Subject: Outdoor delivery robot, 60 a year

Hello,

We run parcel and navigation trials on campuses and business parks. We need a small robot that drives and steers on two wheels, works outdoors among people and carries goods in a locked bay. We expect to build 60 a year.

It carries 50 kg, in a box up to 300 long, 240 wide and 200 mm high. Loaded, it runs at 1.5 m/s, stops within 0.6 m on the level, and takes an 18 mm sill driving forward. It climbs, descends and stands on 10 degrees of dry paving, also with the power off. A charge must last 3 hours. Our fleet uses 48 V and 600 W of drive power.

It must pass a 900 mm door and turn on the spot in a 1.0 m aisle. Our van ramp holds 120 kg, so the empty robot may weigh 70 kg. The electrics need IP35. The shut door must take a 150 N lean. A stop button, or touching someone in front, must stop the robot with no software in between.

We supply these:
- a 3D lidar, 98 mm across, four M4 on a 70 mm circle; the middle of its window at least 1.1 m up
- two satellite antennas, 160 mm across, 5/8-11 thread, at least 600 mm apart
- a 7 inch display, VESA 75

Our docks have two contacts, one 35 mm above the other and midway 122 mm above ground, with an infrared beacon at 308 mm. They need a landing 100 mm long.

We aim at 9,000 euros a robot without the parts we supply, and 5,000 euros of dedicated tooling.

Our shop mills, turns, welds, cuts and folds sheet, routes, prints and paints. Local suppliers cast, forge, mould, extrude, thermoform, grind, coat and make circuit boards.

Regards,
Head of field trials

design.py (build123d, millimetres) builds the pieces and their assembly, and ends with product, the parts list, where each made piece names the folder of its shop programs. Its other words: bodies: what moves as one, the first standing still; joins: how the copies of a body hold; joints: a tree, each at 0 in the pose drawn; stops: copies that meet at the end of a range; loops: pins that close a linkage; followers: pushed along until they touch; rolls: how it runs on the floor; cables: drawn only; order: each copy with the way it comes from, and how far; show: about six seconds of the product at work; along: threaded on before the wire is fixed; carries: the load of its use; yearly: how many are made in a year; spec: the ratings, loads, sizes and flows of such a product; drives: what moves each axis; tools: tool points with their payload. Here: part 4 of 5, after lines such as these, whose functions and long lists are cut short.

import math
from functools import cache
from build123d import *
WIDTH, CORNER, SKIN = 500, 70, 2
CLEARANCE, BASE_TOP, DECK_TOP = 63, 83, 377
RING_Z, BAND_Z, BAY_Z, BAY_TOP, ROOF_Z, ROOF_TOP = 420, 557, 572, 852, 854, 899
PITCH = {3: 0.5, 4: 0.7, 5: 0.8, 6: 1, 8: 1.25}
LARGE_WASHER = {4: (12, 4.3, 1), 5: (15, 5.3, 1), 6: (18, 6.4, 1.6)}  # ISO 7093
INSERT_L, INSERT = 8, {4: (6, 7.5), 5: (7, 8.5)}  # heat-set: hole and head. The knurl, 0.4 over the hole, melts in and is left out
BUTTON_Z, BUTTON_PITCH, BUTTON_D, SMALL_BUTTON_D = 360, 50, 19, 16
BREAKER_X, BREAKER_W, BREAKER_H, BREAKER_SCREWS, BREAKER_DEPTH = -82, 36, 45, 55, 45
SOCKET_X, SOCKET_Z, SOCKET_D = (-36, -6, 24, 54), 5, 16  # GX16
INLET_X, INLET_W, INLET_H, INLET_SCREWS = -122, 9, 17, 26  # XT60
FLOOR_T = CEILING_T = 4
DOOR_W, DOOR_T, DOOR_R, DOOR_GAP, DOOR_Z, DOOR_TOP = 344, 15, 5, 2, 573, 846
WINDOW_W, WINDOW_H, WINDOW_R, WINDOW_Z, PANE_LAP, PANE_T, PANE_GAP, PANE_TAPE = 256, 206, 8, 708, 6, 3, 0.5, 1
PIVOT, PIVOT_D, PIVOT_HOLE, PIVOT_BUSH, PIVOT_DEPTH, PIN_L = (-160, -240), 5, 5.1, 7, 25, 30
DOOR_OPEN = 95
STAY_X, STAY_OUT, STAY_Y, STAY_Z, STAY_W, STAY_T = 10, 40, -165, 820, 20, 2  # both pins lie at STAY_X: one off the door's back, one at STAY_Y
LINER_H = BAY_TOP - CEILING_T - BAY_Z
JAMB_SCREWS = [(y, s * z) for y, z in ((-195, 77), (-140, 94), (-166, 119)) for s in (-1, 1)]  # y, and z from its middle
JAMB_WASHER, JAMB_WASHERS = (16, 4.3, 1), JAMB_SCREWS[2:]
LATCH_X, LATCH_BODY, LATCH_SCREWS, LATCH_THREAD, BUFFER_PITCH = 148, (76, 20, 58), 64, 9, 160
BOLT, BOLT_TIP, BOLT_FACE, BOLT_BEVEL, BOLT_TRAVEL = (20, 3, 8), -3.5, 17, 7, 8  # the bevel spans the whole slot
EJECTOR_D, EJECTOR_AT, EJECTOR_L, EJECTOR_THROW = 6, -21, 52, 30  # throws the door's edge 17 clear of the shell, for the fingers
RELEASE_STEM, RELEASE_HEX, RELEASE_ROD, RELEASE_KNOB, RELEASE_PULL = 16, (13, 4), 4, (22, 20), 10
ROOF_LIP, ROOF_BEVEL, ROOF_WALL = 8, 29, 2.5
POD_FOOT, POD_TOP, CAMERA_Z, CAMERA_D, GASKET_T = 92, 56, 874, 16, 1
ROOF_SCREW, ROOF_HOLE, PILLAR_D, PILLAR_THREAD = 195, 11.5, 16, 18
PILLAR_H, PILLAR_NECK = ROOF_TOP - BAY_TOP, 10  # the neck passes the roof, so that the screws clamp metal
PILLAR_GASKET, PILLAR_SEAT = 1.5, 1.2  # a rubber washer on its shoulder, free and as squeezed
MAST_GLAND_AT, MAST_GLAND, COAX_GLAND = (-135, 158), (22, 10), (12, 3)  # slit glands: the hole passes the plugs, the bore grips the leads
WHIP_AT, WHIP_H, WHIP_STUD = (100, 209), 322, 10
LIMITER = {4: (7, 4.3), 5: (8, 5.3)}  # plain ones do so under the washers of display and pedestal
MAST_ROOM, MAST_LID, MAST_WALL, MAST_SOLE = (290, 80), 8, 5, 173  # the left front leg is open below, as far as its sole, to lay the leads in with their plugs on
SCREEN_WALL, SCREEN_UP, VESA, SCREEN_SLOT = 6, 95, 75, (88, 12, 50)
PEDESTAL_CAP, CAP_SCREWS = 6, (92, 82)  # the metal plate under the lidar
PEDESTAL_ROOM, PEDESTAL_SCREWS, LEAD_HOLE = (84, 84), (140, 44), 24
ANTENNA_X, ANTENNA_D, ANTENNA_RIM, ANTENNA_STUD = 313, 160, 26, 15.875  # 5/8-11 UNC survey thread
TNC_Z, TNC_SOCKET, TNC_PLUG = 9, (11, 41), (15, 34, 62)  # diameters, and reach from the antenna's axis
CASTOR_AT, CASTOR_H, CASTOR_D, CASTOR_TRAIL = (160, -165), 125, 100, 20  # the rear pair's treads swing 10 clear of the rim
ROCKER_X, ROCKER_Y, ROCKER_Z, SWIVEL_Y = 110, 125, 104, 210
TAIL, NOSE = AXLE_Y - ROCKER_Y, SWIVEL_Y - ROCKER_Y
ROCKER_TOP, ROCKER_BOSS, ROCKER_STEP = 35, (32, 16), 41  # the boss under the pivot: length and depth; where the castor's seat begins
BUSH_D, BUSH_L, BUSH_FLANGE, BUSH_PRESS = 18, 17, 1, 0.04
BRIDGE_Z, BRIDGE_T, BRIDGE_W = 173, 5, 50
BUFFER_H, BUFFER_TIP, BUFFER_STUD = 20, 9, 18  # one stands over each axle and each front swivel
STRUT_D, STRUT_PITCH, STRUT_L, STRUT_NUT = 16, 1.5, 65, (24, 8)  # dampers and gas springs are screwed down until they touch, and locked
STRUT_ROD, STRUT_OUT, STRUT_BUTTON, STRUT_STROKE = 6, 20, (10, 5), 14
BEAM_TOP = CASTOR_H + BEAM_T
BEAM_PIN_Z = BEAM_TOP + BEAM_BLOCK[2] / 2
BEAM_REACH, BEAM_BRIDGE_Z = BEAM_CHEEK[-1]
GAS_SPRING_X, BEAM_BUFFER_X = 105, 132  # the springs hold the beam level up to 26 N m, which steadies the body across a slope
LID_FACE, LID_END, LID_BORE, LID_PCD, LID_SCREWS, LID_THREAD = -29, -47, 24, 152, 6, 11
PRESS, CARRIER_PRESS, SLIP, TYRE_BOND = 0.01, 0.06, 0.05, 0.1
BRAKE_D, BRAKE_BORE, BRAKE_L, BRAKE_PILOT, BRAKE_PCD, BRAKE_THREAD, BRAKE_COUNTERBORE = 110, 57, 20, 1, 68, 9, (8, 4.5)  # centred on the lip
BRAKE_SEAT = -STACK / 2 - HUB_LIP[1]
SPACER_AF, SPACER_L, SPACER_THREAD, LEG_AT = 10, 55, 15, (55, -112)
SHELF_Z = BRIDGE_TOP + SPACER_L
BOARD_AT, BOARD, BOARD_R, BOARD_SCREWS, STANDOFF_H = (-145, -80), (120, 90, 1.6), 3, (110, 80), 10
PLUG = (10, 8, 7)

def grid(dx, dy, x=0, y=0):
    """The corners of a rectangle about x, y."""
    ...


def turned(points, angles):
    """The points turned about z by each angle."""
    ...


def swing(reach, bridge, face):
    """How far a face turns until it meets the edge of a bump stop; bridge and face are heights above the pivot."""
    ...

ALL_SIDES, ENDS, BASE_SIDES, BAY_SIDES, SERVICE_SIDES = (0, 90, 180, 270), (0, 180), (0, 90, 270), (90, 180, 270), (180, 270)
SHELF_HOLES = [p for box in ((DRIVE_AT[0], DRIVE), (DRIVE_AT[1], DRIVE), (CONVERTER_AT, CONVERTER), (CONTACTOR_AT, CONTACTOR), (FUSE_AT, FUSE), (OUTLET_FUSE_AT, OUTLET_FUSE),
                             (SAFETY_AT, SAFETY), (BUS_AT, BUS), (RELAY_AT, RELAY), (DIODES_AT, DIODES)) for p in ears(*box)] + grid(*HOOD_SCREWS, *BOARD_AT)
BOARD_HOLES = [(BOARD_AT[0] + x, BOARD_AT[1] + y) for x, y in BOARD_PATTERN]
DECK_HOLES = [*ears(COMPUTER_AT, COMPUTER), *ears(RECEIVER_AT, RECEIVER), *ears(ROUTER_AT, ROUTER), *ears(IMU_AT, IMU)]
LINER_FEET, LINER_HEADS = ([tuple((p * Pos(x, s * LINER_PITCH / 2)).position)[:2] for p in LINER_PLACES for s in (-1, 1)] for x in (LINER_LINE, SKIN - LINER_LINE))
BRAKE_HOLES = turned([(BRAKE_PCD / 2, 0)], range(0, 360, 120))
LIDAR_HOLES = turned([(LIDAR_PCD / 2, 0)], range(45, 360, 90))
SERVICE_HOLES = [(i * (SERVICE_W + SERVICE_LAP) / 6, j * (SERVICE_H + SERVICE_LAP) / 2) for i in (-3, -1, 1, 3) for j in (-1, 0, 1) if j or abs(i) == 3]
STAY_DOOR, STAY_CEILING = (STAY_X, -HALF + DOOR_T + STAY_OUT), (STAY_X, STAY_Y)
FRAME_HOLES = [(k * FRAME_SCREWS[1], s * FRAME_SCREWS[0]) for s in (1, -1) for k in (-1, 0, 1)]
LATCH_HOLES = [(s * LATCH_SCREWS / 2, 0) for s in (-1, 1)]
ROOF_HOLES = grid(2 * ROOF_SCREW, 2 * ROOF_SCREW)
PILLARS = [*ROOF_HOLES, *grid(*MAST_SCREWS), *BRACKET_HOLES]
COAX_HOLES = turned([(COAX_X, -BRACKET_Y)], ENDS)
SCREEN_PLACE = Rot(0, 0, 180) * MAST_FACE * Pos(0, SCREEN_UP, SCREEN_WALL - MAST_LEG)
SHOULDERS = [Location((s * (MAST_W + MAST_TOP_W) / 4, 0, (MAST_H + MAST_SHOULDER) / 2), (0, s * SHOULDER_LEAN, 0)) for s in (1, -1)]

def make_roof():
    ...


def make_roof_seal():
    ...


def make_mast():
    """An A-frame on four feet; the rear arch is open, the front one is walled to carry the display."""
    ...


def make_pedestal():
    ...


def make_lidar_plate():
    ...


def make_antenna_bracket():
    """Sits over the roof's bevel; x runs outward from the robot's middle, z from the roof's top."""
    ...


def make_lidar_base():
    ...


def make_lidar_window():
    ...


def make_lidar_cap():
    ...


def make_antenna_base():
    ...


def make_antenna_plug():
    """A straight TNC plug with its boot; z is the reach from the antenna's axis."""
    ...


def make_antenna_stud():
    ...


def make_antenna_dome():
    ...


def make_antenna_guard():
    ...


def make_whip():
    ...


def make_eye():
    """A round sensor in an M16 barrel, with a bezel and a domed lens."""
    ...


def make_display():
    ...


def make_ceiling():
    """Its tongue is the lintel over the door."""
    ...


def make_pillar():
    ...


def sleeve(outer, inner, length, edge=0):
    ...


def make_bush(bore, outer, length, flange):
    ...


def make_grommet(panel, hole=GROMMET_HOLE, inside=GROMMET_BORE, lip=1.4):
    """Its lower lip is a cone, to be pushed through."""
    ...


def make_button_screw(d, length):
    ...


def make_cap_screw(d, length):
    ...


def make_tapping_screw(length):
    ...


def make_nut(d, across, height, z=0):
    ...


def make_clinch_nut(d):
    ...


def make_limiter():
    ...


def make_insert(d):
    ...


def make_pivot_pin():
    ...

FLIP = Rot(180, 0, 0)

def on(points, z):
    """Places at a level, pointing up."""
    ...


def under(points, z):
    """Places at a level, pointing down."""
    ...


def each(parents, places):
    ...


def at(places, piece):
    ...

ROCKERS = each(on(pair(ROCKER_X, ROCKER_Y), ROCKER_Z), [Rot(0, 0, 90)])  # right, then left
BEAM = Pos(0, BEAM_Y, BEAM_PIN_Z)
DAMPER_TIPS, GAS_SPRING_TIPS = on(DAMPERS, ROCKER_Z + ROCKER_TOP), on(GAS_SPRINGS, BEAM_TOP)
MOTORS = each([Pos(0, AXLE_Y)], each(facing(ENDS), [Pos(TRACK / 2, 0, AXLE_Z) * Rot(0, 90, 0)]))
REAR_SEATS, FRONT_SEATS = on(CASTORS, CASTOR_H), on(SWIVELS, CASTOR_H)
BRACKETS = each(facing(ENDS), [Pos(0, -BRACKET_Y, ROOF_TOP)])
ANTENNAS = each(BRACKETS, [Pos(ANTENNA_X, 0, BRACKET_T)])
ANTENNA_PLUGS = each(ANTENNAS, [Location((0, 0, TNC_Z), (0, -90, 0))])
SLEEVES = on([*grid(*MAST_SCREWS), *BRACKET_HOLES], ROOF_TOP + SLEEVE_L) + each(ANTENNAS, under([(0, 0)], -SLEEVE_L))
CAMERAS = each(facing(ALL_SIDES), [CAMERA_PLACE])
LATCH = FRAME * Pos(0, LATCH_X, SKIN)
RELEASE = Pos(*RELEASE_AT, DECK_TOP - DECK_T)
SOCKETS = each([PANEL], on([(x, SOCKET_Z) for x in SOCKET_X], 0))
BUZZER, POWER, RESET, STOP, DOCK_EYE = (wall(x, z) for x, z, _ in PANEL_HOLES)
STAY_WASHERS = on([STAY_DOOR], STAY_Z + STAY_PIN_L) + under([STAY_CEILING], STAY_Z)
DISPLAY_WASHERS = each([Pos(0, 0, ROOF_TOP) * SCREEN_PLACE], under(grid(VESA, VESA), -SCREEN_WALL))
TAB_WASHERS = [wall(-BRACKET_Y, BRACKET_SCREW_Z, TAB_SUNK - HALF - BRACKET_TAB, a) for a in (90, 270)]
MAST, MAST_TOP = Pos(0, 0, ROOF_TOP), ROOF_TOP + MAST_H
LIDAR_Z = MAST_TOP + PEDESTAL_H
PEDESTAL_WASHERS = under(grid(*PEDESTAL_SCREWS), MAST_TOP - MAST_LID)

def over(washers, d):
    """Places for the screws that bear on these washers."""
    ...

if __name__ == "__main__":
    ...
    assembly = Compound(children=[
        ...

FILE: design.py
        *at(STAY_WASHERS, sleeve(*LARGE_WASHER[5])),  # Stay washer
        over(STAY_WASHERS, 5)[0] * make_button_screw(5, 12),  # Stay pivot screw-1
        over(STAY_WASHERS, 5)[1] * make_button_screw(5, 35),  # Stay stop screw-1
        Pos(*STAY_CEILING, BAY_TOP) * make_clinch_nut(5),  # Stay nut-1
        *at(under([PIVOT], DOOR_Z + PIVOT_DEPTH) + on([PIVOT], DOOR_TOP - PIVOT_DEPTH), make_pivot_pin()),  # Pivot pin
        *at(on([PIVOT], BAY_Z) + under([PIVOT], BAY_TOP - CEILING_T), make_bush(PIVOT_D + SLIP, PIVOT_BUSH + BUSH_PRESS, 5, 11)),  # Pivot bush
        Pos(0, 0, BAY_TOP - CEILING_T) * make_ceiling(),  # Ceiling-1
        *at(on(LINER_HEADS, BAY_TOP), make_clinch_nut(4)),  # Ceiling nut
        *at(under(LINER_HEADS, BAY_Z + LINER_H - SKIN), make_button_screw(4, 10)),  # Ceiling screw
        # Roof and what stands on it
        *at(on(PILLARS, BAY_TOP), make_pillar()),  # Pillar
        *at(under(PILLARS, BAY_TOP - CEILING_T), make_button_screw(6, 16)),  # Pillar screw
        *at(on(PILLARS, ROOF_TOP - ROOF_WALL - PILLAR_SEAT), sleeve(PILLAR_D, PILLAR_NECK, PILLAR_GASKET)),  # Pillar gasket
        Pos(0, 0, BAY_TOP) * make_roof_seal(),  # Roof seal-1
        Pos(0, 0, ROOF_Z) * make_roof(),  # Roof-1
        Pos(*MAST_GLAND_AT, ROOF_TOP) * make_grommet(ROOF_WALL, *MAST_GLAND),  # Mast gland-1
        *at(on(COAX_HOLES, ROOF_TOP), make_grommet(ROOF_WALL, *COAX_GLAND, 0.6)),  # Coax gland
        *at(on(ROOF_HOLES, ROOF_TOP), sleeve(*LARGE_WASHER[6])),  # Roof washer
        *at(over(on(ROOF_HOLES, ROOF_TOP), 6), make_button_screw(6, 16)),  # Roof screw
        *at(CAMERAS, sleeve(19, CAMERA_D, 1.2 * GASKET_T)),  # Camera gasket
        *at(each(CAMERAS, [Pos(0, 0, GASKET_T)]), make_eye()),  # Camera
        Pos(*WHIP_AT, ROOF_TOP) * make_whip(),  # Whip aerial-1
        Pos(*WHIP_AT, ROOF_TOP - ROOF_WALL) * FLIP * make_nut(WHIP_STUD, 14, 3),  # Aerial nut-1
        MAST * Rot(0, 0, 90) * make_mast(),  # Mast-1
        *at(each([MAST], SHOULDERS), make_tapping_screw(9.5)),  # Shoulder screw
        *at(SLEEVES, make_limiter()),  # Spacer sleeve
        *at(SLEEVES, make_cap_screw(6, 25)),  # Mast screw
        MAST * SCREEN_PLACE * make_display(),  # Display-1
        *at(each(DISPLAY_WASHERS, [FLIP]), sleeve(*LIMITER[4], SCREEN_WALL)),  # Display sleeve
        *at(DISPLAY_WASHERS, sleeve(*LARGE_WASHER[4])),  # Display washer
        *at(over(DISPLAY_WASHERS, 4), make_button_screw(4, 12)),  # Display screw
        Pos(0, 0, MAST_TOP) * make_pedestal(),  # Pedestal-1
        *at(under(grid(*PEDESTAL_SCREWS), MAST_TOP), make_insert(5)),  # Pedestal insert
        *at(each(PEDESTAL_WASHERS, [FLIP]), sleeve(*LIMITER[5], MAST_LID)),  # Pedestal sleeve
        *at(PEDESTAL_WASHERS, sleeve(*LARGE_WASHER[5])),  # Pedestal washer
        *at(over(PEDESTAL_WASHERS, 5), make_button_screw(5, 16)),  # Pedestal screw
        *at(on(grid(*CAP_SCREWS), LIDAR_Z - PEDESTAL_CAP), make_insert(4)),  # Plate insert
        Pos(0, 0, LIDAR_Z - PEDESTAL_CAP) * make_lidar_plate(),  # Lidar plate-1
        *at(on(grid(*CAP_SCREWS), LIDAR_Z), make_button_screw(4, 12)),  # Plate screw
        Pos(0, 0, LIDAR_Z) * make_lidar_base(),  # Lidar base-1
        Pos(0, 0, LIDAR_Z) * make_lidar_window(),  # Lidar window-1
        Pos(0, 0, LIDAR_Z) * make_lidar_cap(),  # Lidar cap-1
        *at(under(LIDAR_HOLES, LIDAR_Z - PEDESTAL_CAP), make_button_screw(4, 12)),  # Lidar screw
        *at(BRACKETS, make_antenna_bracket()),  # Antenna bracket
        *at(TAB_WASHERS, sleeve(10, 5.3, 1)),  # Tab washer
        *at(over(TAB_WASHERS, 5), make_cap_screw(5, 20)),  # Tab screw
        *at(ANTENNAS, make_antenna_stud()),  # Antenna stud
        *at(ANTENNAS, make_antenna_base()),  # Antenna base
        *at(ANTENNAS, make_antenna_dome()),  # Antenna dome
        *at(ANTENNAS, make_antenna_guard()),  # Antenna guard
        *at(ANTENNA_PLUGS, make_antenna_plug()),  # Antenna plug
    ])


# ---------------------------------------------------------------- pieces

ALU, ALU_SHEET, STEEL = "aluminium 6061-T6", "aluminium 5052-H32", "mild steel S235"
WHITE, BLACK, GRAPHITE, BLACK_PLASTIC = "white paint", "black paint", "#2c3338 paint", "black plastic"


def made(material, finish, *names):
    return {name: {"folder": name.lower().replace(" ", "_"), "material": material, "finish": finish} for name in names}


def unit(name, material, finish, grams, *threads, **words):
    return {"bought": name, "material": material, "finish": finish, "grams": grams, **({"threads": list(threads)} if threads else {}), **words}


def thread(male, d, start, end, pitch=None, xy=(0, 0)):
    return {"male": male, "d": d, "pitch": pitch or PITCH[d], "from": [*xy, start], "to": [*xy, end]}


def standard(size, *names, **words):
    return {name: {"bought": size, **words} for name in names}


CASTOR = "short-trail swivel castor for guided vehicles, top plate 77 x 67, 100 x 25 polyurethane, 100 kg"
MOTOR = "frameless outer-rotor torque motor 129 x 28, 48 V 300 W, 12 N m, Hall sensors"
BRAKE = "spring-applied hollow-shaft brake 110 x 20, bore 57, disc for a 55 square hub, 12 N m, 12 V 15 W, rated for emergency stops"
DAMPER = "sealed hydraulic shock absorber M16 x 1.5, stroke 14, 20 J a stroke, return spring 75 N, guided rod with a plastic button"
GAS_SPRING = "threaded gas spring M16 x 1.5, stroke 14, 250 N, guided rod with a plastic button"
ENCODER = "magnetic encoder ring and reader 68, bore 54, 4096 steps, 5 V"
STOP_BUTTON = "emergency stop button 16 mm, 30 mm head, twist release, 2 NC"
GX16 = "GX aviation connector, 16 mm panel socket, 4 pins, 125 V, 5 A"
LOCK = "sealed electric slam lock 12 V 6 W, holds 1500 N, takes its strike 2 off centre, with door switch, 30 N ejector of 30 mm throw and emergency release by pull cable, IP65"
PULL = "release pull cable 650 long with a 4 mm sheath, M8 bulkhead and knob, 10 mm pull"
CONNECTOR = "sealed 34-way board header and keyed, latching plug, 3 mm pitch, 7.5 A, IP67"
LIDAR = "sealed 3D lidar, 16 channels, 12 V 12 W, Ethernet, 0.3 m lead with M12 plug, IP67"
ANTENNA = "GNSS survey antenna 160, 5/8-11 mount, TNC socket"
BARREL = thread(True, CAMERA_D, 0, -22, 1)
STRUT = thread(True, STRUT_D, STRUT_OUT, STRUT_OUT + STRUT_L, STRUT_PITCH)

PIECES = {
    **made(STEEL, BLACK, "Base plate", "Rim", "Bumper carrier", "Cheek", "Bridge", "Beam cheek", "Beam bridge"),
    **made("steel C45", "nickel", "Axle"),
    **made("stainless steel 303", "stainless steel", "Rocker pin", "Beam pin"),
    **made("aluminium 6063-T6", "aluminium", "Post", "Front post", "Upper post"),
    **made(ALU, "aluminium", "Rocker", "Beam block", "Axle clamp", "Stator carrier", "Pillar"),
    **made(ALU, "black anodised aluminium", "Bell", "Motor lid"),
    **made(ALU_SHEET, "aluminium", "Rear beam", "Battery tray", "Battery strap", "Shelf", "Deck", "Door stay", "Stay block"),
    **made(ALU_SHEET, WHITE, "Lower shell", "Ring", "Bay shell", "Bay corner", "Tapped lug", "Plain lug", "Service cover"),
    **made(ALU_SHEET, WHITE, "Right liner", "Left liner", "Front liner", "Jamb", "Door frame", "Ceiling"),
    **made("foam", "black rubber", "Cover gasket", "Hatch gasket"),
    **made(ALU_SHEET, BLACK, "Port panel", "Bay floor", "Floor hatch", "Lidar plate"),
    **made("brass C260", "brass", "Charging strip"),
    **made("acetal (POM)", "white plastic", "Strip carrier"),
    **made("ABS", BLACK_PLASTIC, "Band"),
    **made("ABS", WHITE, "Door", "Roof"),
    **made("acrylic", "#14181b clear", "Pane"),
    **made("PETG", WHITE, "Right ledge", "Left ledge", "Antenna bracket"),
    **made("ASA", GRAPHITE, "Mast"),
    **made("ASA", BLACK, "Pedestal"),
    **made("PETG", BLACK_PLASTIC, "Port well"),
    **made("PETG", "clear", "Board hood"),
    **made("FR4", "green", "Control board"),
    # Running gear
    "Castor plate": unit(CASTOR, "zinc steel", "zinc steel", 153),
    "Castor fork": unit(CASTOR, "zinc steel", "zinc steel", 220),
    "Castor wheel": unit(CASTOR, "rubber", "dark grey plastic", 150),
    "Front castor plate": unit(CASTOR, "zinc steel", "zinc steel", 153),
    "Front castor fork": unit(CASTOR, "zinc steel", "zinc steel", 220),
    "Front castor wheel": unit(CASTOR, "rubber", "dark grey plastic", 150),
    "Bump stop": unit("rubber bump stop 25 x 20, stud M6 x 18", "rubber", "black rubber", 17, thread(True, 6, 0, BUFFER_STUD)),
    "Rocker bush": unit("flanged plain bush 16 x 18 x 17, flange 24, plastic", "plastic", "dark grey plastic", 1.6),
    "Damper": unit(DAMPER, "steel", "nickel", 70, STRUT),
    "Damper rod": unit(DAMPER, "stainless steel", "stainless steel", 10),
    "Gas spring": unit(GAS_SPRING, "steel", "nickel", 60, STRUT),
    "Gas spring rod": unit(GAS_SPRING, "stainless steel", "stainless steel", 10),
    "Brake": unit(BRAKE, "steel and copper", "zinc steel", 690, *[thread(False, 4, BRAKE_SEAT, BRAKE_SEAT - BRAKE_THREAD, xy=xy) for xy in BRAKE_HOLES]),
    "Brake disc": unit(BRAKE, "friction lining on aluminium", "dark grey plastic", 60),
    "Key": unit("parallel key DIN6885 A 8 x 7 x 20, steel C45", "steel C45", "steel", 8),
    "Stator": unit(MOTOR, "laminated silicon steel", "steel", 950),
    "Windings": unit(MOTOR, "copper", "copper", 480),
    "Hall board": unit(MOTOR, "glass-epoxy board", "green", 3),
    "Magnet ring": unit(MOTOR, "steel ring with neodymium magnets", "nickel", 620),
    "Encoder ring": unit(ENCODER, "mild steel S235", "blackened steel", 28),
    "Encoder reader": unit(ENCODER, "glass-epoxy board", "green", 3),
    "Tyre": unit("solid rubber tyre ring 200 x 50, bore 160, for bonding", "rubber", "black rubber", 620),
    "Shaft seal": unit("rotary shaft seal 20 x 35 x 7, type AS, nbr", "rubber NBR", "black rubber", 7),
    **standard("BEARING 6004", "Bearing inner ring", "Bearing outer ring"),
    "Bearing shim": unit("shim ring 20 x 28 x 0.5, steel, DIN 988", "steel", "steel", 1.2),
    "Cable bung": unit("rubber cable bung for a 10 mm bore and an 8 mm cable, 12 long", "rubber NBR", "black rubber", 0.7),
    "Safety edge": unit("self-adhesive safety edge 30 x 28, EPDM, normally open contact with 8.2 k end resistor", "rubber EPDM", "black rubber", 380),
    # Power and control. The shells shed rain and drain at the rim, but the wheel slots are open: the units inside are bought sealed, and the terminals
    # of buttons and sockets are covered with glue-lined shrink sleeve
    "Battery": unit("sealed lithium battery pack 48 V 10 Ah, 30 A, IP65, its management board reports on CAN and limits the charge", "lithium cells", "#1f4f9a plastic", 3400),
    "Battery pad": unit("self-adhesive foam pad 100 x 116 x 3", "foam", "black rubber", 5),
    "Servo drive": unit("sealed servo drive 48 V, 10 A, 30 A peak, CAN with a switchable terminator, safe torque off input, brake switch 2 A on a supply of its own, IP65", "aluminium", "black anodised aluminium", 330),
    "Converter": unit("sealed DC-DC converter 48 V to 12 V, 200 W, current-limited, remote on-off, IP67", "aluminium", "aluminium", 290),
    "Contactor": unit("sealed DC contactor 48 V 50 A with precharge stage and mirror contact, coil 12 V 4 W, IP67", "pa6", BLACK_PLASTIC, 240),
    "Safety relay": unit("sealed safety relay 12 V 2 W, two-channel stop and 8.2 k edge inputs, monitored reset, instant outputs of 4 A, IP65", "pa6", "yellow plastic", 130),
    "Fuse": unit("MIDI fuse 30 A 58 V in its sealed holder, IP65", "pa6", BLACK_PLASTIC, 35),
    "Outlet fuse": unit("sealed two-pole terminal block with a blade fuse 2 A 32 V, IP65", "pa6", BLACK_PLASTIC, 20),
    "Distribution block": unit("sealed two-pole distribution block 60 V 60 A, with three fused branches, IP65", "pa6", "grey plastic", 70),
    "Charge relay": unit("sealed two-pole relay 60 V 20 A with a voltage-sensing contact, coil 12 V 1.5 W, IP67", "pa6", BLACK_PLASTIC, 50),
    "Charge diodes": unit("sealed twin blocking diode 100 V 10 A, IP65", "aluminium", "black anodised aluminium", 45),
    "Board header": unit(CONNECTOR, "pa6", BLACK_PLASTIC, 28),
    "Header seal": unit(CONNECTOR, "silicone", "black rubber", 1.2),
    "Harness plug": unit(CONNECTOR, "pa6", BLACK_PLASTIC, 22),
    "Breaker": unit("sealed two-pole DC circuit breaker and main switch 80 V 32 A, IP65", "pa6", "white plastic", 130, *[thread(False, 3, 0, -6, xy=(0, s * BREAKER_SCREWS / 2)) for s in (-1, 1)]),
    "Charger inlet": unit("XT60 panel socket, 60 V 30 A", "pa6", BLACK_PLASTIC, 9, *[thread(False, 3, 0, -6, xy=(0, s * INLET_SCREWS / 2)) for s in (-1, 1)]),
    "Socket": unit(GX16, "zinc die casting", "dark grey paint", 11, thread(True, SOCKET_D, 0, 11.5, 1)),
    "Socket nut": unit(GX16, "brass", "dark grey paint", 1.5, thread(False, SOCKET_D, 2, 4, 1)),
    "Socket cap": unit("push-on rubber cap for a 16 mm socket", "rubber", "black rubber", 1.2),
    "Inlet cap": unit("push-on rubber cap for an XT60 socket", "rubber", "black rubber", 0.8),
    "Battery gauge": unit("sealed snap-in battery gauge 48 V, 45 x 24, IP67", "abs", BLACK_PLASTIC, 20),
    "Power button": unit("panel push button 19 mm, latching, flush, 5 A", "stainless steel", "stainless steel", 16, thread(True, BUTTON_D, 0, -16, 1)),
    "Push button": unit("panel push button 19 mm, momentary, flush, 5 A", "stainless steel", "stainless steel", 16, thread(True, BUTTON_D, 0, -16, 1)),
    "Button nut": unit("panel nut M19 x 1", "brass", "nickel", 3, thread(False, BUTTON_D, 0, 3, 1)),
    "Stop button body": unit(STOP_BUTTON, "pa6", BLACK_PLASTIC, 5, thread(True, SMALL_BUTTON_D, -9.5, -0.5, 1)),
    "Stop button head": unit(STOP_BUTTON, "pa6", "red plastic", 6),
    "Stop button nut": unit(STOP_BUTTON, "pa6", "grey plastic", 1.5, thread(False, SMALL_BUTTON_D, -5.9, -2, 1)),
    "Stop button contacts": unit(STOP_BUTTON, "pa6", "grey plastic", 5),
    "Buzzer": unit("sealed panel buzzer 16 mm, 12 V 20 mA, IP65", "abs", "dark grey plastic", 9, BARREL),
    "Computer": unit("sealed fanless computer 12 V 40 W, CAN with a switchable terminator, Ethernet, four camera inputs, IP65", "aluminium", "black anodised aluminium", 1100),
    "Satellite receiver": unit("sealed dual-antenna RTK receiver 5 V 3 W, USB, IP67", "aluminium", "#1f4f9a paint", 160),
    "Router": unit("sealed 4G router 12 V 5 W, power over Ethernet, IP65", "aluminium", "dark grey paint", 170),
    # Sensors
    "Inertial unit": unit("sealed inertial measurement unit 5 V 0.5 W, USB, IP67", "aluminium", "red paint", 45),
    "Dock sensor": unit("sealed infrared dock sensor M16, 5 V 20 mA, IP67", "abs", BLACK_PLASTIC, 9, BARREL),
    "Camera": unit("sealed wide-angle camera M16, 12 V 1 W, IP67", "aluminium", BLACK_PLASTIC, 16, BARREL),
    "Camera gasket": unit("rubber washer 16 x 19 x 1.2", "rubber EPDM", "black rubber", 0.1),
    "Barrel nut": unit("panel nut M16 x 1", "brass", "nickel", 2.5, thread(False, CAMERA_D, 0, 3, 1)),
    "Ultrasonic sensor": unit("sealed snap-in ultrasonic sensor 52 x 28, 5 V 15 mA, I2C with 3V3 logic, IP67", "abs", BLACK_PLASTIC, 25),
    "Lidar base": unit(LIDAR, "aluminium", "aluminium", 330, *[thread(False, 4, 0, 10, xy=xy) for xy in LIDAR_HOLES]),
    "Lidar window": unit(LIDAR, "polycarbonate", BLACK_PLASTIC, 450),
    "Lidar cap": unit(LIDAR, "aluminium", "aluminium", 90),
    "Antenna base": unit(ANTENNA, "aluminium", "light grey paint", 290, thread(False, ANTENNA_STUD, 0, 21, 25.4 / 11),
                         {"male": True, "d": TNC_SOCKET[0], "pitch": 25.4 / 28, "from": [-TNC_PLUG[1], 0, TNC_Z], "to": [-TNC_SOCKET[1], 0, TNC_Z]}),
    "Antenna dome": unit(ANTENNA, "asa", WHITE, 100),
    "Antenna guard": unit(ANTENNA, "tpe", "#e8962e plastic", 15),
    "Antenna plug": unit("straight TNC plug with boot, on a lead with an SMA plug at its other end", "brass", BLACK_PLASTIC, 14,
                         thread(False, TNC_SOCKET[0], TNC_PLUG[1], TNC_SOCKET[1], 25.4 / 28)),
    "Antenna stud": unit("survey adapter 5/8-11 to M6", "brass", "nickel", 24, thread(True, ANTENNA_STUD, 0, 17, 25.4 / 11), thread(False, 6, 0, 17)),
    "Whip aerial": unit("4G whip aerial 320, M10 stud", "steel", BLACK_PLASTIC, 35, thread(True, WHIP_STUD, 0, -14, 1)),
    "Aerial nut": unit("panel nut M10 x 1", "brass", "nickel", 2, thread(False, WHIP_STUD, 0, 3, 1)),
    "Display": unit("sealed 7 inch outdoor display 12 V 6 W, VESA 75, IP65", "aluminium", BLACK_PLASTIC, 600, *[thread(False, 4, 0, 9, xy=xy) for xy in grid(VESA, VESA)]),
    # Fittings
    "Door latch": unit(LOCK, "zinc steel", "zinc steel", 150, *[thread(False, 4, 0, LATCH_THREAD, xy=xy) for xy in LATCH_HOLES]),
    "Latch plunger": unit(LOCK, "zinc steel", "zinc steel", 4),
    "Latch ejector": unit(LOCK, "pom", "white plastic", 2),
    "Latch strike": unit(LOCK, "zinc steel", "zinc steel", 12),
    "Release sleeve": unit(PULL, "zinc steel", "zinc steel", 10, thread(True, 8, 0, RELEASE_STEM)),
    "Release knob": unit(PULL, "pa6", "red plastic", 6),
    "Door seal": unit("self-adhesive soft foam door seal 14 x 14, D section", "foam", "black rubber", 28),
    "Roof seal": unit("self-adhesive closed-cell foam seal 9 x 3, grey", "foam", "grey plastic", 8),
    "Pillar gasket": unit("rubber washer 10 x 16 x 1.5", "rubber EPDM", "black rubber", 0.2),
    "Mast gland": unit("slit membrane gland for a 22 mm hole, 2.5 mm panel, two leads", "rubber EPDM", "black rubber", 3, flexible=True),
    "Coax gland": unit("slit membrane gland for a 12 mm hole, 2.5 mm panel, 3 mm lead", "rubber EPDM", "black rubber", 1, flexible=True),
    "Pivot bush": unit("flanged plain bush 5 x 7 x 5, flange 11, plastic", "plastic", "dark grey plastic", 0.2),
    "Deck grommet": unit("rubber grommet for a 30 mm hole, 30 x 24, 5 mm panel", "rubber", "black rubber", 5, flexible=True),
    **dict.fromkeys(("Bay grommet", "Shelf grommet"), unit("rubber grommet for a 30 mm hole, 30 x 24, 4 mm panel", "rubber", "black rubber", 5, flexible=True)),
    "Lead grommet": unit("rubber grommet for a 14 mm hole, 14 x 10, 4 mm panel", "rubber", "black rubber", 1.5, flexible=True),
    "Hood seal": unit("self-adhesive closed-cell foam seal 4 x 4", "foam", "black rubber", 1.1),
    "Band seal": unit("self-adhesive closed-cell foam seal 4 x 3", "foam", "black rubber", 3.4),
    "Pane tape": unit("double-sided acrylic foam tape 6 x 1, black", "foam", "black rubber", 4),
    "Floor mat": unit("self-adhesive non-slip rubber mat 230 x 250 x 2", "rubber", "black rubber", 140),
    "Load strap": unit("lashing strap 25 x 1000 with cam buckle, an eyelet for M5 at each end", "pa6", BLACK_PLASTIC, 90),
    **dict.fromkeys(("Stay pivot", "Stay stop"), unit("round spacer M5 x 3, bore 5.3, outside 10, stainless steel", "stainless steel", "stainless steel", 1.3)),
    "Stay spacer": unit("round spacer M5 x 25, bore 5.3, outside 20, aluminium", "aluminium", "aluminium", 20),
    "Stay shim": unit("shim ring 10 x 16 x 0.2, steel, DIN 988", "steel", "steel", 0.2),
    "Wave washer": unit("wave spring washer 10 x 16 x 0.2, for 10 mm shaft, 30 N", "spring steel", "bright steel", 0.2, flexible=True),
    "Hook spacer": unit("round spacer M5 x 2.5, bore 5.3, outside 10, stainless steel", "stainless steel", "stainless steel", 1.1),
    **{name: unit(f"hexagon spacer M6 x {length}, tapped at both ends, 10 across flats, steel", "zinc steel", "zinc steel", grams, thread(False, 6, 0, SPACER_THREAD),
                  thread(False, 6, length, length - SPACER_THREAD)) for name, length, grams in (("Shelf spacer", SPACER_L, 30), ("Shelf leg", SHELF_Z - BASE_TOP, 95))},
    "Display washer": unit("large washer ISO7093 M4, 12 x 1, zinc steel", "zinc steel", "blackened steel", 0.8),
    "Jamb washer": unit("mudguard washer M4, 16 x 1, zinc steel", "zinc steel", "blackened steel", 1.5),
    **dict.fromkeys(("Pedestal washer", "Stay washer", "Hook washer", "Load strap washer"), unit("large washer ISO7093 M5, 15 x 1, zinc steel", "zinc steel", "zinc steel", 1.2)),
    "Roof washer": unit("large washer ISO7093 M6, 18 x 1.6, zinc steel", "zinc steel", "zinc steel", 2.8),
    "Lead bush": unit("nylon cable bush 4 x 6 x 6, flange 10", "pa6", BLACK_PLASTIC, 0.2),
    "Spacer sleeve": unit("cone-head compression limiter 6.2 x 10 x 10, steel", "zinc steel", "blackened steel", 3.8),
    "Display sleeve": unit("compression limiter 4.3 x 7 x 6, stainless steel", "stainless steel", "stainless steel", 1.1),
    "Pedestal sleeve": unit("compression limiter 5.3 x 8 x 8, stainless steel", "stainless steel", "stainless steel", 1.8),
    **{name: unit(f"headed heat-set insert M{d} x 8, head {INSERT[d][1]}, brass", "brass", "brass", grams, thread(False, d, 0, -INSERT_L))
       for name, d, grams in (("Plate insert", 4, 1.2), ("Pedestal insert", 5, 1.4))},
    "Standoff": unit("male-female hexagon standoff M3 x 10 + 6, 5.5 across flats, brass", "brass", "brass", 2, thread(True, 3, 0, -6), thread(False, 3, STANDOFF_H, STANDOFF_H - 6)),
    # Metric screws are set with medium thread locker (a grade for plastics on the printed pieces), and the motor lids on flange sealant
    **standard("ISO2338 5x30", "Pivot pin"),
    **standard("ISO7089 M5", "Tab washer", finish="blackened steel"),
    **standard("ISO4035 M16x1.5", "Strut nut"),
    **standard("FOOT 16x10", "Door buffer"),
    **standard("CLINCH M3", "Carrier nut"),
    **standard("CLINCH M4", "Ceiling nut", "Cover nut"),
    **standard("CLINCH M5", "Bracket nut", "Stay nut"),
    **standard("ISO10642 M3x10", "Carrier screw"),
    **standard("ISO10642 M4x10", "Hatch screw", finish="blackened steel"),
    **standard("ISO4762 M4x40", "Brake screw"),
    **standard("ISO4762 M5x20", "Tab screw", finish="blackened steel"),
    **standard("ISO4762 M6x25", "Mast screw", finish="blackened steel"),
    **standard("ISO4762 M6x25", "Beam screw"),
    **standard("ISO4762 M6x30", "Clamp screw"),
    **standard("ISO7380 M3x6", "Board screw", "Strip screw"),
    **standard("ISO7380 M3x6", "Unit screw", finish="blackened steel"),
    **standard("ISO7380 M3x8", "Reader screw"),
    **standard("ISO7380 M4x6", "Liner screw"),
    **standard("ISO7380 M4x8", "Shelf screw", "Deck screw"),
    **standard("ISO7380 M4x10", "Ceiling screw", "Cover screw", "Latch screw"),
    **standard("ISO7380 M4x12", "Lid screw", "Shell screw", "Ring screw", "Bay screw", "Display screw", "Lidar screw", "Plate screw"),
    **standard("ISO7380 M5x8", "Pin screw", "Load strap screw"),
    **standard("ISO7380 M5x10", "Strap screw"),
    **standard("ISO7380 M5x12", "Stay pivot screw"),
    **standard("ISO7380 M5x16", "Pedestal screw"),
    **standard("ISO7380 M5x35", "Stay stop screw"),
    **standard("ISO7380 M6x16", "Pillar screw", "Spacer screw"),
    **standard("ISO7380 M6x16", "Roof screw", finish="blackened steel"),
    **standard("ISO7380 M8x12", "Castor screw"),
    **standard("ISO7380 M8x25", "Post screw", "Bridge screw", "Frame screw"),
    **standard("TAPPING 3.5x9.5", "Jamb screw", finish="blackened steel"),
    **standard("TAPPING 3.5x9.5", "Door frame screw", "Header screw", "Shoulder screw"),
    **standard("TAPPING 3.5x13", "Panel screw", "Strike screw"),
    **standard("TAPPING 3.5x16", "Band screw"),
    **standard("TAPPING 3.5x19", "Block screw"),
}


# ---------------------------------------------------------------- bodies, joints and joins

SIDES = {"right": 1, "left": 2}
CORNERS = [f"{side} {end}" for side in SIDES for end in ("rear", "front")]
X, Y, Z = [1, 0, 0], [0, 1, 0], [0, 0, 1]


def copies(name, last, first=1):
    return [f"{name}-{k}" for k in range(first, last + 1)]


def share(name, count, k):
    """The k-th lot of so many copies."""
    return copies(name, count * k, count * (k - 1) + 1)


def ones(k, *names):
    return [f"{name}-{k}" for name in names]


def point(place):
    return [round(v, 3) for v in place.position]

COVER_NUTS = copies("Cover nut", 2 * len(SERVICE_HOLES))
ROCK = [-swing(-TAIL, BRIDGE_Z - ROCKER_Z, ROCKER_TOP), swing(NOSE, BRIDGE_Z - ROCKER_Z, ROCKER_TOP)]  # nose down; nose up, as far as a 10 degree ramp's foot needs
TWIST = swing(BEAM_BUFFER_X, BEAM_BRIDGE_Z - BEAM_PIN_Z, BEAM_TOP - BEAM_PIN_Z)  # one rear castor stands 18 over the other
BODIES = {"frame": [], "rear beam": [*ones(1, "Rear beam", "Beam block"), *copies("Beam screw", 4), *share("Rocker bush", 2, 3), *copies("Castor plate", 2), *copies("Castor screw", 8)]}
JOINTS = [{"name": "rear suspension", "type": "hinge", "on": "frame", "moves": "rear beam", "at": point(BEAM), "axis": Y, "range": [-TWIST, TWIST]}]
STOPS = [{"joint": "rear suspension", "at": angle, "between": ["Rear beam-1", stop]} for angle, stop in zip((-TWIST, TWIST), share("Bump stop", 2, 3))]
JOINS, WHEELS, FOLLOWERS = [[bush, "Beam block-1", "press"] for bush in share("Rocker bush", 2, 3)], [], []
for side, k in SIDES.items():
    rocker, wheel, pivot = f"{side} rocker", f"{side} wheel", f"{side} suspension"
    BODIES[rocker] = [*ones(k, "Rocker", "Front castor plate", "Axle clamp", "Axle", "Key", "Stator carrier", "Stator", "Windings", "Hall board", "Encoder reader", "Bearing shim",
                            "Cable bung", "Brake"), *share("Rocker bush", 2, k), *share("Castor screw", 4, k + 2), *share("Clamp screw", 4, k), *share("Reader screw", 2, k),
                      *share("Bearing inner ring", 2, k), *share("Brake screw", len(BRAKE_HOLES), k)]
    BODIES[wheel] = [*ones(k, "Bell", "Motor lid", "Magnet ring", "Encoder ring", "Tyre", "Shaft seal", "Brake disc"), *share("Bearing outer ring", 2, k), *share("Lid screw", LID_SCREWS, k)]
    JOINTS += [{"name": pivot, "type": "hinge", "on": "frame", "moves": rocker, "at": point(ROCKERS[k - 1]), "axis": X, "range": ROCK},
               {"name": wheel, "type": "hinge", "on": rocker, "moves": wheel, "at": point(MOTORS[k - 1]), "axis": [-1, 0, 0]}]
    STOPS += [{"joint": pivot, "at": angle, "between": [f"Rocker-{k}", stop]} for angle, stop in zip(ROCK, share("Bump stop", 2, k))]
    WHEELS += [[wheel, f"Tyre-{k}"]]
    JOINS += [[bush, f"Rocker-{k}", "press"] for bush in share("Rocker bush", 2, k)]
    JOINS += [[ring, seat, "press"] for ring, seat in zip(share("Bearing outer ring", 2, k), ones(k, "Bell", "Motor lid"))]
    JOINS += [[*ones(k, a, b), how] for a, b, how in (("Stator carrier", "Axle", "press"), ("Stator", "Stator carrier", "glue"), ("Magnet ring", "Bell", "glue"),
                                                      ("Encoder ring", "Bell", "glue"), ("Tyre", "Bell", "glue"), ("Shaft seal", "Motor lid", "press"),
                                                      ("Cable bung", "Axle", "press"))]
    for name, tip, lever in (("Damper", DAMPER_TIPS[k - 1], f"Rocker-{k}"), ("Gas spring", GAS_SPRING_TIPS[k - 1], "Rear beam-1")):
        strut = f"{side} {name.lower()}"
        BODIES[f"{strut} rod"] = ones(k, f"{name} rod")
        JOINTS += [{"name": strut, "type": "slide", "on": "frame", "moves": f"{strut} rod", "at": point(tip), "axis": Z, "range": [0, STRUT_STROKE]}]
        FOLLOWERS += [{"joint": strut, "between": [f"{name} rod-{k}", lever], "toward": -1}]
    for end, name, carrier, seat in (("rear", "Castor", "rear beam", REAR_SEATS[k - 1]), ("front", "Front castor", rocker, FRONT_SEATS[k - 1])):
        fork, roller, (x, y, z) = f"{side} {end} fork", f"{side} {end} castor wheel", point(seat)
        BODIES[fork], BODIES[roller] = ones(k, f"{name} fork"), ones(k, f"{name} wheel")
        JOINTS += [{"name": f"{side} {end} swivel", "type": "hinge", "on": carrier, "moves": fork, "at": [x, y, z], "axis": Z},
                   {"name": roller, "type": "hinge", "on": fork, "moves": roller, "at": [x, y + CASTOR_TRAIL, CASTOR_D / 2], "axis": [-1, 0, 0]}]
        WHEELS += [[roller, f"{name} wheel-{k}"]]
BODIES["door"] = [*ones(1, "Door", "Pane", "Pane tape", "Latch strike", "Stay block", "Stay pivot", "Stay washer", "Stay pivot screw"), *copies("Pivot pin", 2),
                  *copies("Block screw", 2), *copies("Strike screw", 2)]
BODIES["stay"] = ["Door stay-1"]
JOINTS += [{"name": "door", "type": "hinge", "on": "frame", "moves": "door", "at": [*PIVOT, WINDOW_Z], "axis": [0, 0, -1], "range": [0, DOOR_OPEN], "after": {"latch": BOLT_TRAVEL},
            "holds_by": ones(1, "Latch plunger", "Latch strike")}]
JOINTS += [{"name": "stay", "type": "hinge", "on": "door", "moves": "stay", "at": [*STAY_DOOR, STAY_Z], "axis": Z}]
LOOPS = [{"between": ["stay", "frame"], "type": "slot", "at": [*STAY_CEILING, STAY_Z], "axis": Z, "along": Y}]
STOPS += [{"joint": "door", "at": 0, "between": ones(1, "Door", "Door buffer")}, {"joint": "door", "at": DOOR_OPEN, "between": ones(1, "Door stay", "Stay stop")}]
BODIES["plunger"], BODIES["ejector"], BODIES["stop button"], BODIES["release"] = ["Latch plunger-1"], ["Latch ejector-1"], ["Stop button head-1"], ["Release knob-1"]
JOINTS += [{"name": "latch", "type": "slide", "on": "frame", "moves": "plunger", "at": point(LATCH * Pos(0, 0, BOLT_FACE - BOLT[2] / 2)), "axis": Z, "range": [0, BOLT_TRAVEL]},
           {"name": "ejector", "type": "slide", "on": "frame", "moves": "ejector", "at": point(LATCH * Pos(EJECTOR_AT, 0)), "axis": [0, -1, 0], "range": [0, EJECTOR_THROW],
            "after": {"latch": BOLT_TRAVEL, "door": 30}},
           {"name": "stop button", "type": "slide", "on": "frame", "moves": "stop button", "at": point(STOP), "axis": Y, "range": [0, 4]},
           {"name": "release", "type": "slide", "on": "frame", "moves": "release", "at": point(RELEASE), "axis": [0, 0, -1], "range": [0, RELEASE_PULL]}]
JOINS += [[a, f"{b}-1", how] for names, b, how in (
    ([*ones(1, "Rim", "Bumper carrier"), *copies("Beam cheek", 2), *copies("Cheek", 4)], "Base plate", "weld"), (copies("Cheek", 4), "Bridge", "weld"),
    (copies("Beam cheek", 2), "Beam bridge", "weld"), (["Lead grommet-2"], "Bay floor", "snap"),
    (["Safety edge-1"], "Bumper carrier", "glue"), (["Battery pad-1"], "Battery strap", "glue"), (copies("Shelf grommet", 2), "Shelf", "snap"),
    (copies("Tapped lug", 7), "Lower shell", "weld"), (copies("Plain lug", 4), "Ring", "weld"), ([*copies("Plain lug", 7, 5), *copies("Bay corner", 2)], "Bay shell", "weld"),
    ([*ones(1, "Right ledge", "Left ledge", "Port well"), *copies("Cover gasket", 2)], "Lower shell", "glue"), (copies("Carrier nut", 4), "Lower shell", "press"),
    (["Battery gauge-1"], "Port panel", "snap"), (["Inlet cap-1"], "Charger inlet", "press"),
    (copies("Ultrasonic sensor", 4), "Ring", "snap"), (copies("Deck grommet", 2), "Deck", "snap"), (share("Bay grommet", 2, 1), "Bay floor", "snap"),
    (share("Bay grommet", 2, 2), "Ceiling", "snap"), ([*copies("Ceiling nut", 6), "Stay nut-1"], "Ceiling", "press"), (COVER_NUTS, "Lower shell", "press"),
    (["Hood seal-1"], "Board hood", "glue"), (["Band seal-1"], "Band", "glue"), (["Door seal-1", *copies("Door buffer", 2)], "Door frame", "glue"),
    (["Roof seal-1"], "Ceiling", "glue"), (["Mast gland-1", *copies("Coax gland", 2)], "Roof", "snap"),
    (["Floor mat-1"], "Floor hatch", "glue"), (copies("Bracket nut", 2), "Bay shell", "press"), (ones(1, "Pane", "Door"), "Pane tape", "glue"),
    (copies("Pivot pin", 2), "Door", "glue"), (["Pivot bush-1"], "Bay floor", "press"), (["Pivot bush-2"], "Ceiling", "press"),
    ([*copies("Pedestal insert", 4), *copies("Plate insert", 4)], "Pedestal", "press"),  # melted in
    (["Lead bush-1"], "Bumper carrier", "glue"), (["Lead grommet-1"], "Base plate", "snap")) for a in names]
JOINS += [[*ones(k, "Socket cap", "Socket"), "press"] for k in range(1, len(SOCKETS) + 1)]


# ---------------------------------------------------------------- order of assembly

ABOVE, BELOW, RIGHT, LEFT, FRONT, REAR = (0, 0, 1), (0, 0, -1), (1, 0, 0), (-1, 0, 0), (0, 1, 0), (0, -1, 0)
OUTSIDE = {0: REAR, 90: RIGHT, 180: FRONT, 270: LEFT}


def put(names, way=None, travel=40):
    names = [names] if isinstance(names, str) else names
    return {"put": names, **({"from": [round(v, 5) for v in way], "travel": travel} if way else {})}


def group(name, steps, way, travel):
    """Built aside, then put in as one."""
    return [{"group": name, "steps": steps}, put(f"@{name}", way, travel)]


def back(way):
    return tuple(-v for v in way)


def normal(place):
    return tuple(place.z_axis.direction)


def hub_motor(side, k):
    out = OUTSIDE[180 * k - 90]
    inner, bearing = back(out), lambda n: ones(2 * k - n, "Bearing outer ring", "Bearing inner ring")
    wound = [put(f"Stator carrier-{k}"), put(ones(k, "Stator", "Windings", "Hall board"), out, 60), put(f"Encoder reader-{k}", out), put(share("Reader screw", 2, k), out),
             put(ones(k, "Brake", "Brake disc"), inner), put(share("Brake screw", len(BRAKE_HOLES), k), out, 50)]
    stator = [put(f"Axle-{k}"), put(f"Key-{k}", BELOW), *group(f"{side} wound hub", wound, out, 70), put(f"Bearing shim-{k}", inner, 80), put(f"Cable bung-{k}", inner)]
    lid = [put(f"Motor lid-{k}"), put(f"Shaft seal-{k}", out), put(bearing(0), out)]
    motor = [put(f"Bell-{k}"), put(bearing(1), inner, 70), put(f"Encoder ring-{k}", inner, 60), put(f"Magnet ring-{k}", inner, 60), put(f"Tyre-{k}", inner, 60),
             *group(f"{side} stator", stator, inner, 80), *group(f"{side} lid", lid, inner, 80), put(share("Lid screw", LID_SCREWS, k), inner, 20)]
    return [*group(f"{side} hub motor", motor, BELOW, 220), put(f"Axle clamp-{k}", BELOW, 60), put(share("Clamp screw", 4, k), BELOW, 60)]


def rocker(side, k):
    """In from the front, over the bumper and between its cheeks; the pin goes through from the middle."""
    bushes, inner = share("Rocker bush", 2, k), back(OUTSIDE[180 * k - 90])
    return [{"group": f"{side} bushed rocker", "steps": [put(f"Rocker-{k}"), put(bushes[0], RIGHT), put(bushes[1], LEFT)]},
            {"put": [f"@{side} bushed rocker"], "path": [[0, 100, 0], [0, 0, 8], [0, 220, 0]]},
            {"put": [f"Rocker pin-{k}"], "path": [[75 * inner[0], 0, 0], [0, -90, 0], [0, 0, 150]]}, put(f"Pin screw-{k}", inner, 20)]


def rear_beam():
    """In from the side, under the bump stops, and up between its cheeks; the pin goes through from the front."""
    steps = [put("Beam block-1"), put("Rocker bush-5", REAR), put("Rocker bush-6", FRONT), put("Rear beam-1", BELOW), put(copies("Beam screw", 4), BELOW)]
    return [{"group": "bushed beam", "steps": steps}, {"put": ["@bushed beam"], "path": [[0, 0, -20], [WIDTH, 0, 0]]},
            {"put": ["Beam pin-1"], "path": [[0, 90, 0], [0, 0, 150]]}, put("Pin screw-3", FRONT, 20)]


def liner(name, k, inward):
    steps = [put(f"{name}-1"), put(f"Jamb-{k}", inward, 60), put(share("Jamb washer", len(JAMB_WASHERS), k), inward, 20),
             put(share("Jamb screw", len(JAMB_SCREWS), k), inward, 20)]
    return group(name.lower(), steps, ABOVE, 40)


def by_the_window(names, side=0):
    """In through the unglazed door, and up into the ceiling."""
    return {"put": names, "path": [[0, 0, -80], *([[-60 * side, 0, 0]] if side else []), [0, -WIDTH, 0]]}


def antenna(k):
    """The stud is run into the antenna first, so that its socket can be turned to the robot before the screw below is tightened."""
    outward = OUTSIDE[180 * k - 90]
    head = [put(ones(k, "Antenna base", "Antenna dome", "Antenna guard")), put(f"Antenna stud-{k}", BELOW), put(f"Antenna plug-{k}", back(outward))]
    return [put(f"Antenna bracket-{k}", ABOVE, 140), put(f"Spacer sleeve-{k + 4}", ABOVE), put(f"Mast screw-{k + 4}", ABOVE), put(f"Tab washer-{k}", outward),
            put(f"Tab screw-{k}", outward), *group(f"antenna {k}", head, ABOVE, 40), put(f"Spacer sleeve-{k + 6}", BELOW), put(f"Mast screw-{k + 6}", BELOW)]


BOARD_STEPS = [put("Control board-1"), put("Board header-1", ABOVE), put(copies("Header screw", 2), BELOW), put("Header seal-1", ABOVE)]
SHELF_STEPS = [put("Shelf-1"), put(copies("Shelf grommet", 2), ABOVE), put(copies("Standoff", len(BOARD_HOLES)), ABOVE), *group("board", BOARD_STEPS, ABOVE, 40),
               put(copies("Board screw", len(BOARD_HOLES)), ABOVE), *group("sealed hood", [put("Board hood-1"), put("Hood seal-1", BELOW)], ABOVE, 60),
               put([*ones(1, "Converter", "Contactor", "Fuse", "Distribution block", "Charge relay", "Charge diodes", "Safety relay", "Outlet fuse"), *copies("Servo drive", 2)], ABOVE),
               put(copies("Shelf screw", len(SHELF_HOLES)), ABOVE, 70), put("Harness plug-1", ABOVE), put("Battery tray-1", ABOVE),
               *[put(copies(name, 2), ABOVE) for name in ("Hook spacer", "Hook washer", "Strap screw")]]
PACK_STEPS = [put("Battery-1"), *group("padded strap", [put("Battery strap-1"), put("Battery pad-1", BELOW, 90)], ABOVE, 90)]
PANEL_STEPS = [put("Port panel-1"), put(ones(1, "Breaker", "Charger inlet"), FRONT), put(copies("Unit screw", 4), REAR), put(copies("Socket", 4), FRONT), put(copies("Socket nut", 4), REAR),
               put(["Battery gauge-1", "Inlet cap-1", *copies("Socket cap", 4)], REAR), put("Port well-1", REAR), put(copies("Panel screw", 4), FRONT)]
CHARGER_STEPS = [put("Strip carrier-1"), put(copies("Charging strip", 2), REAR), put(copies("Strip screw", 4), FRONT)]
SHELL_STEPS = [put("Lower shell-1"), put(copies("Tapped lug", 3), BELOW), put(copies("Tapped lug", 7, 4), ABOVE), put(copies("Carrier nut", 4), FRONT, 10),
               *[step for k, a in enumerate(SERVICE_SIDES, 1) for step in (put(share("Cover nut", len(SERVICE_HOLES), k), back(OUTSIDE[a]), 10), put(f"Cover gasket-{k}", OUTSIDE[a]))],
               put("Right ledge-1", (0.7071, 0.7071, 0)), put("Left ledge-1", (-0.7071, 0.7071, 0)), *group("port panel", PANEL_STEPS, FRONT, 40),
               *group("charging contacts", CHARGER_STEPS, REAR, 20), put(copies("Carrier screw", 4), REAR), put(ones(1, "Power button", "Push button", "Buzzer", "Dock sensor"), REAR, 50),
               put([*copies("Button nut", 2), *copies("Barrel nut", 2)], FRONT, 50), put(ones(1, "Stop button body", "Stop button head"), REAR), put("Stop button nut-1", FRONT),
               put("Stop button contacts-1", FRONT)]
DECK_STEPS = [put("Deck-1"), put(copies("Upper post", 4), ABOVE), put(share("Frame screw", 4, 1), BELOW), put(copies("Deck grommet", 2), ABOVE),
              put(ones(1, "Release sleeve", "Release knob"), BELOW),
              put(ones(1, "Computer", "Satellite receiver", "Router", "Inertial unit"), ABOVE), put(copies("Deck screw", len(DECK_HOLES)), ABOVE, 70)]
RING_STEPS = [put("Ring-1"), put(copies("Plain lug", 4), BELOW), *[put(f"Ultrasonic sensor-{k}", way) for k, way in enumerate(OUTSIDE.values(), 1)]]
FLOOR_STEPS = [put("Band-1"), put("Band seal-1", BELOW), put("Bay floor-1", ABOVE), put(copies("Band screw", 4), ABOVE), put([*share("Bay grommet", 2, 1), "Lead grommet-2"], ABOVE)]
FRAME_STEPS = [put("Door frame-1"), put(ones(1, "Door latch", "Latch plunger", "Latch ejector"), FRONT), put(copies("Latch screw", 2), REAR),
               put(["Door seal-1", *copies("Door buffer", 2)], REAR)]
BAY_STEPS = [put("Bay shell-1"), put(copies("Bay corner", 2), REAR), put(copies("Plain lug", 7, 5), BELOW), put("Bracket nut-1", LEFT, 10), put("Bracket nut-2", RIGHT, 10)]
DOOR_STEPS = [put("Door-1"), put(ones(1, "Latch strike", "Stay block"), FRONT), put([*copies("Strike screw", 2), *copies("Block screw", 2)], FRONT), put("Pivot pin-1", BELOW),
              put("Pivot pin-2", ABOVE)]
CEILING_STEPS = [put("Ceiling-1"), put([*copies("Ceiling nut", 6), "Stay nut-1"], ABOVE, 10), put("Pivot bush-2", BELOW), put(share("Bay grommet", 2, 2), ABOVE),
                 put(copies("Pillar", len(PILLARS)), ABOVE), put(copies("Pillar screw", len(PILLARS)), BELOW), put(copies("Pillar gasket", len(PILLARS)), ABOVE)]
ROOF_STEPS = [put("Roof-1"), put("Whip aerial-1", ABOVE), put("Aerial nut-1", BELOW), put(["Mast gland-1", *copies("Coax gland", 2)], ABOVE),
              *[step for k, place in enumerate(CAMERAS, 1) for step in (put(f"Camera gasket-{k}", normal(place)), put(f"Camera-{k}", normal(place)),
                                                                      put(f"Barrel nut-{k + 2}", back(normal(place))))]]
LIDAR_STEPS = [put("Lidar plate-1"), put(ones(1, "Lidar base", "Lidar window", "Lidar cap"), ABOVE), put(copies("Lidar screw", 4), BELOW)]
HEAD_STEPS = [put("Pedestal-1"), put(copies("Pedestal insert", 4), BELOW), put(copies("Plate insert", 4), ABOVE), *group("lidar", LIDAR_STEPS, ABOVE, 40),
              put(copies("Plate screw", 4), ABOVE, 130)]
MAST_STEPS = [put("Mast-1"), *[put(f"Shoulder screw-{k}", normal(place)) for k, place in enumerate(SHOULDERS, 1)],
              *group("lidar head", HEAD_STEPS, ABOVE, 40), *[put(copies(f"Pedestal {name}", 4), BELOW, 60) for name in ("sleeve", "washer", "screw")],
              put("Display-1", normal(SCREEN_PLACE), 60), *[put(copies(f"Display {name}", 4), back(normal(SCREEN_PLACE)), 20) for name in ("sleeve", "washer", "screw")]]

ORDER = [
    put("Base plate-1"), put("Rim-1", BELOW), put("Bumper carrier-1", FRONT, 300),
    put([*copies("Cheek", 4), *copies("Beam cheek", 2)], ABOVE), put(ones(1, "Bridge", "Beam bridge"), ABOVE),
    put("Lead bush-1", REAR, 20), put("Lead grommet-1", ABOVE), put("Safety edge-1", ABOVE),
    put([*copies("Post", 2), *copies("Front post", 2)], ABOVE), put(copies("Post screw", 2), BELOW, 130),
    {"put": copies("Bridge screw", 2), "path": [[0, 0, -35], [0, 90, 0], [0, 0, -110]]},  # the key reaches them through the base plate
    put(copies("Bump stop", 6), BELOW, 130), put([*copies("Shelf spacer", 4), *copies("Shelf leg", 2)], ABOVE), put(copies("Spacer screw", 2), BELOW),
    *[step for side in SIDES.items() for step in rocker(*side)], *rear_beam(),
    *[put(ones(k, name, f"{name} rod"), ABOVE, 50) for name in ("Damper", "Gas spring") for k in SIDES.values()], put(copies("Strut nut", 4), ABOVE, 70),
    *[put(ones(k, f"{name} plate", f"{name} fork", f"{name} wheel"), BELOW, 70) for name in ("Castor", "Front castor") for k in SIDES.values()],
    *[{"put": [name for n in range(k, 9, 2) for name in share("Castor screw", 2, n)], "path": [[0, 0, -25], [5 * s, 0, 0], [0, 0, -105]]} for k, s in ((1, 1), (2, -1))],
    *[step for side in SIDES.items() for step in hub_motor(*side)], *group("power shelf", SHELF_STEPS, ABOVE, 160), put(copies("Spacer screw", 8, 3), ABOVE),
    *group("battery pack", PACK_STEPS, FRONT, 200), put(copies("Strap screw", 4, 3), ABOVE, 90),
    *group("dressed shell", SHELL_STEPS, ABOVE, 320), put(copies("Shell screw", 6), BELOW), *group("deck", DECK_STEPS, ABOVE, 80), put(share("Frame screw", 4, 2), ABOVE, 60),
    *group("sensor ring", RING_STEPS, ABOVE, 160), put(copies("Ring screw", 8), ABOVE, 150), *group("floor", FLOOR_STEPS, ABOVE, 40), put(share("Frame screw", 4, 3), ABOVE),
    *liner("Right liner", 1, LEFT), *liner("Left liner", 2, RIGHT), put("Front liner-1", ABOVE), put(copies("Liner screw", 6), ABOVE),
    *group("door frame", FRAME_STEPS, REAR, 80), put(copies("Door frame screw", len(FRAME_HOLES)), REAR), put("Pivot bush-1", ABOVE),
    put("Hatch gasket-1", ABOVE), *group("hatch", [put("Floor hatch-1"), put("Floor mat-1", ABOVE)], ABOVE, 40), put(copies("Hatch screw", 4), ABOVE),
    put("Load strap-1", ABOVE), put(copies("Load strap washer", 2), ABOVE), put(copies("Load strap screw", 2), ABOVE),
    *group("bay shell", BAY_STEPS, ABOVE, 300), put(copies("Bay screw", 6), ABOVE, 300), {"group": "fitted door", "steps": DOOR_STEPS},
    {**put("@fitted door", ABOVE, 300), "turn": {"at": [*PIVOT, WINDOW_Z], "axis": [0, 0, -1], "angle": 90}, "aside": {"Latch plunger-1": [0, 0, BOLT_TRAVEL]}},
    *[put(name, ABOVE) for name in ones(1, "Stay pivot", "Door stay", "Stay washer", "Stay pivot screw", "Stay shim", "Wave washer", "Stay spacer")],
    *group("ceiling", CEILING_STEPS, ABOVE, 40),
    *[by_the_window([f"Ceiling screw-{k}" for k, (x, _) in enumerate(LINER_HEADS, 1) if x * side > 0], side) for side in (1, -1)],
    *[by_the_window([name]) for name in ("Stay stop-1", "Stay washer-2", "Stay stop screw-1")], put("Pane tape-1", REAR), put("Pane-1", REAR),
    put("Roof seal-1", ABOVE), *group("roof", ROOF_STEPS, ABOVE, 60), put(copies("Roof washer", 4), ABOVE), put(copies("Roof screw", 4), ABOVE),
    *group("mast", MAST_STEPS, ABOVE, 40), put(copies("Spacer sleeve", 4), ABOVE, 60), put(copies("Mast screw", 4), ABOVE, 60), *antenna(1), *antenna(2),
    *[step for k, a in enumerate(SERVICE_SIDES, 1) for step in (put(f"Service cover-{k}", OUTSIDE[a]), put(share("Cover screw", len(SERVICE_HOLES), k), OUTSIDE[a]))],
]


# ---------------------------------------------------------------- cables

RED, DARK, GREY, BLUE, YELLOW = "red plastic", "black rubber", "grey plastic", "blue plastic", "yellow plastic"
BEND_DIAMETERS = 3.6


def cable(d, finish, *corners, body="frame", moving=99, bend=BEND_DIAMETERS):
    """Runs straight from corner to corner and bends round each; so many of its first points ride on the body."""
    corners = [Vector(c) for c in corners]
    ways = [(b - a).normalized() for a, b in zip(corners, corners[1:])]
    stations = [(corners[0], ways[0])]
    for corner, before, after in zip(corners[1:], ways, ways[1:]):
        reach = bend * d * math.tan(math.radians(before.get_angle(after)) / 2)
        stations += [(corner - before * reach, before), (corner + after * reach, after)]
    stations.append((corners[-1], ways[-1]))
    return {"d": d, "finish": finish, "through": [[body if k < moving else "frame", [round(v, 2) for v in p], [round(v, 4) for v in way]] for k, (p, way) in enumerate(stations)]}


def sockets(place, size, plugs, floor):
    """The tops of a box's sockets."""
    return {name: (place[0] + x, place[1] + y, floor + size[2] + PLUG[2]) for name, (x, y) in plugs.items()}


def rise(end, z):
    return [end, (*end[:2], z)]


def fall(end, z):
    return rise(end, z)[::-1]


def hop(start, end, z, *by):
    """From socket to socket at a level, by way of so many places in plan."""
    return [*rise(start, z), *[(*xy, z) for xy in by], *fall(end, z)]


def to_rear(start, z, y, end):
    """Up from a socket, across at a level, down at y, and into the back of a part on the rear face."""
    return [*rise(start, z), *([(end[0], y, z)] if z != end[2] else []), (end[0], y, end[2]), end]


def lane(hole, k, low, high):
    """Up one of five lanes in a grommet."""
    x, y = turned([(7, 0)], [72 * k])[0]
    return [(hole[0] + x, hole[1] + y, z) for z in (low, high)]
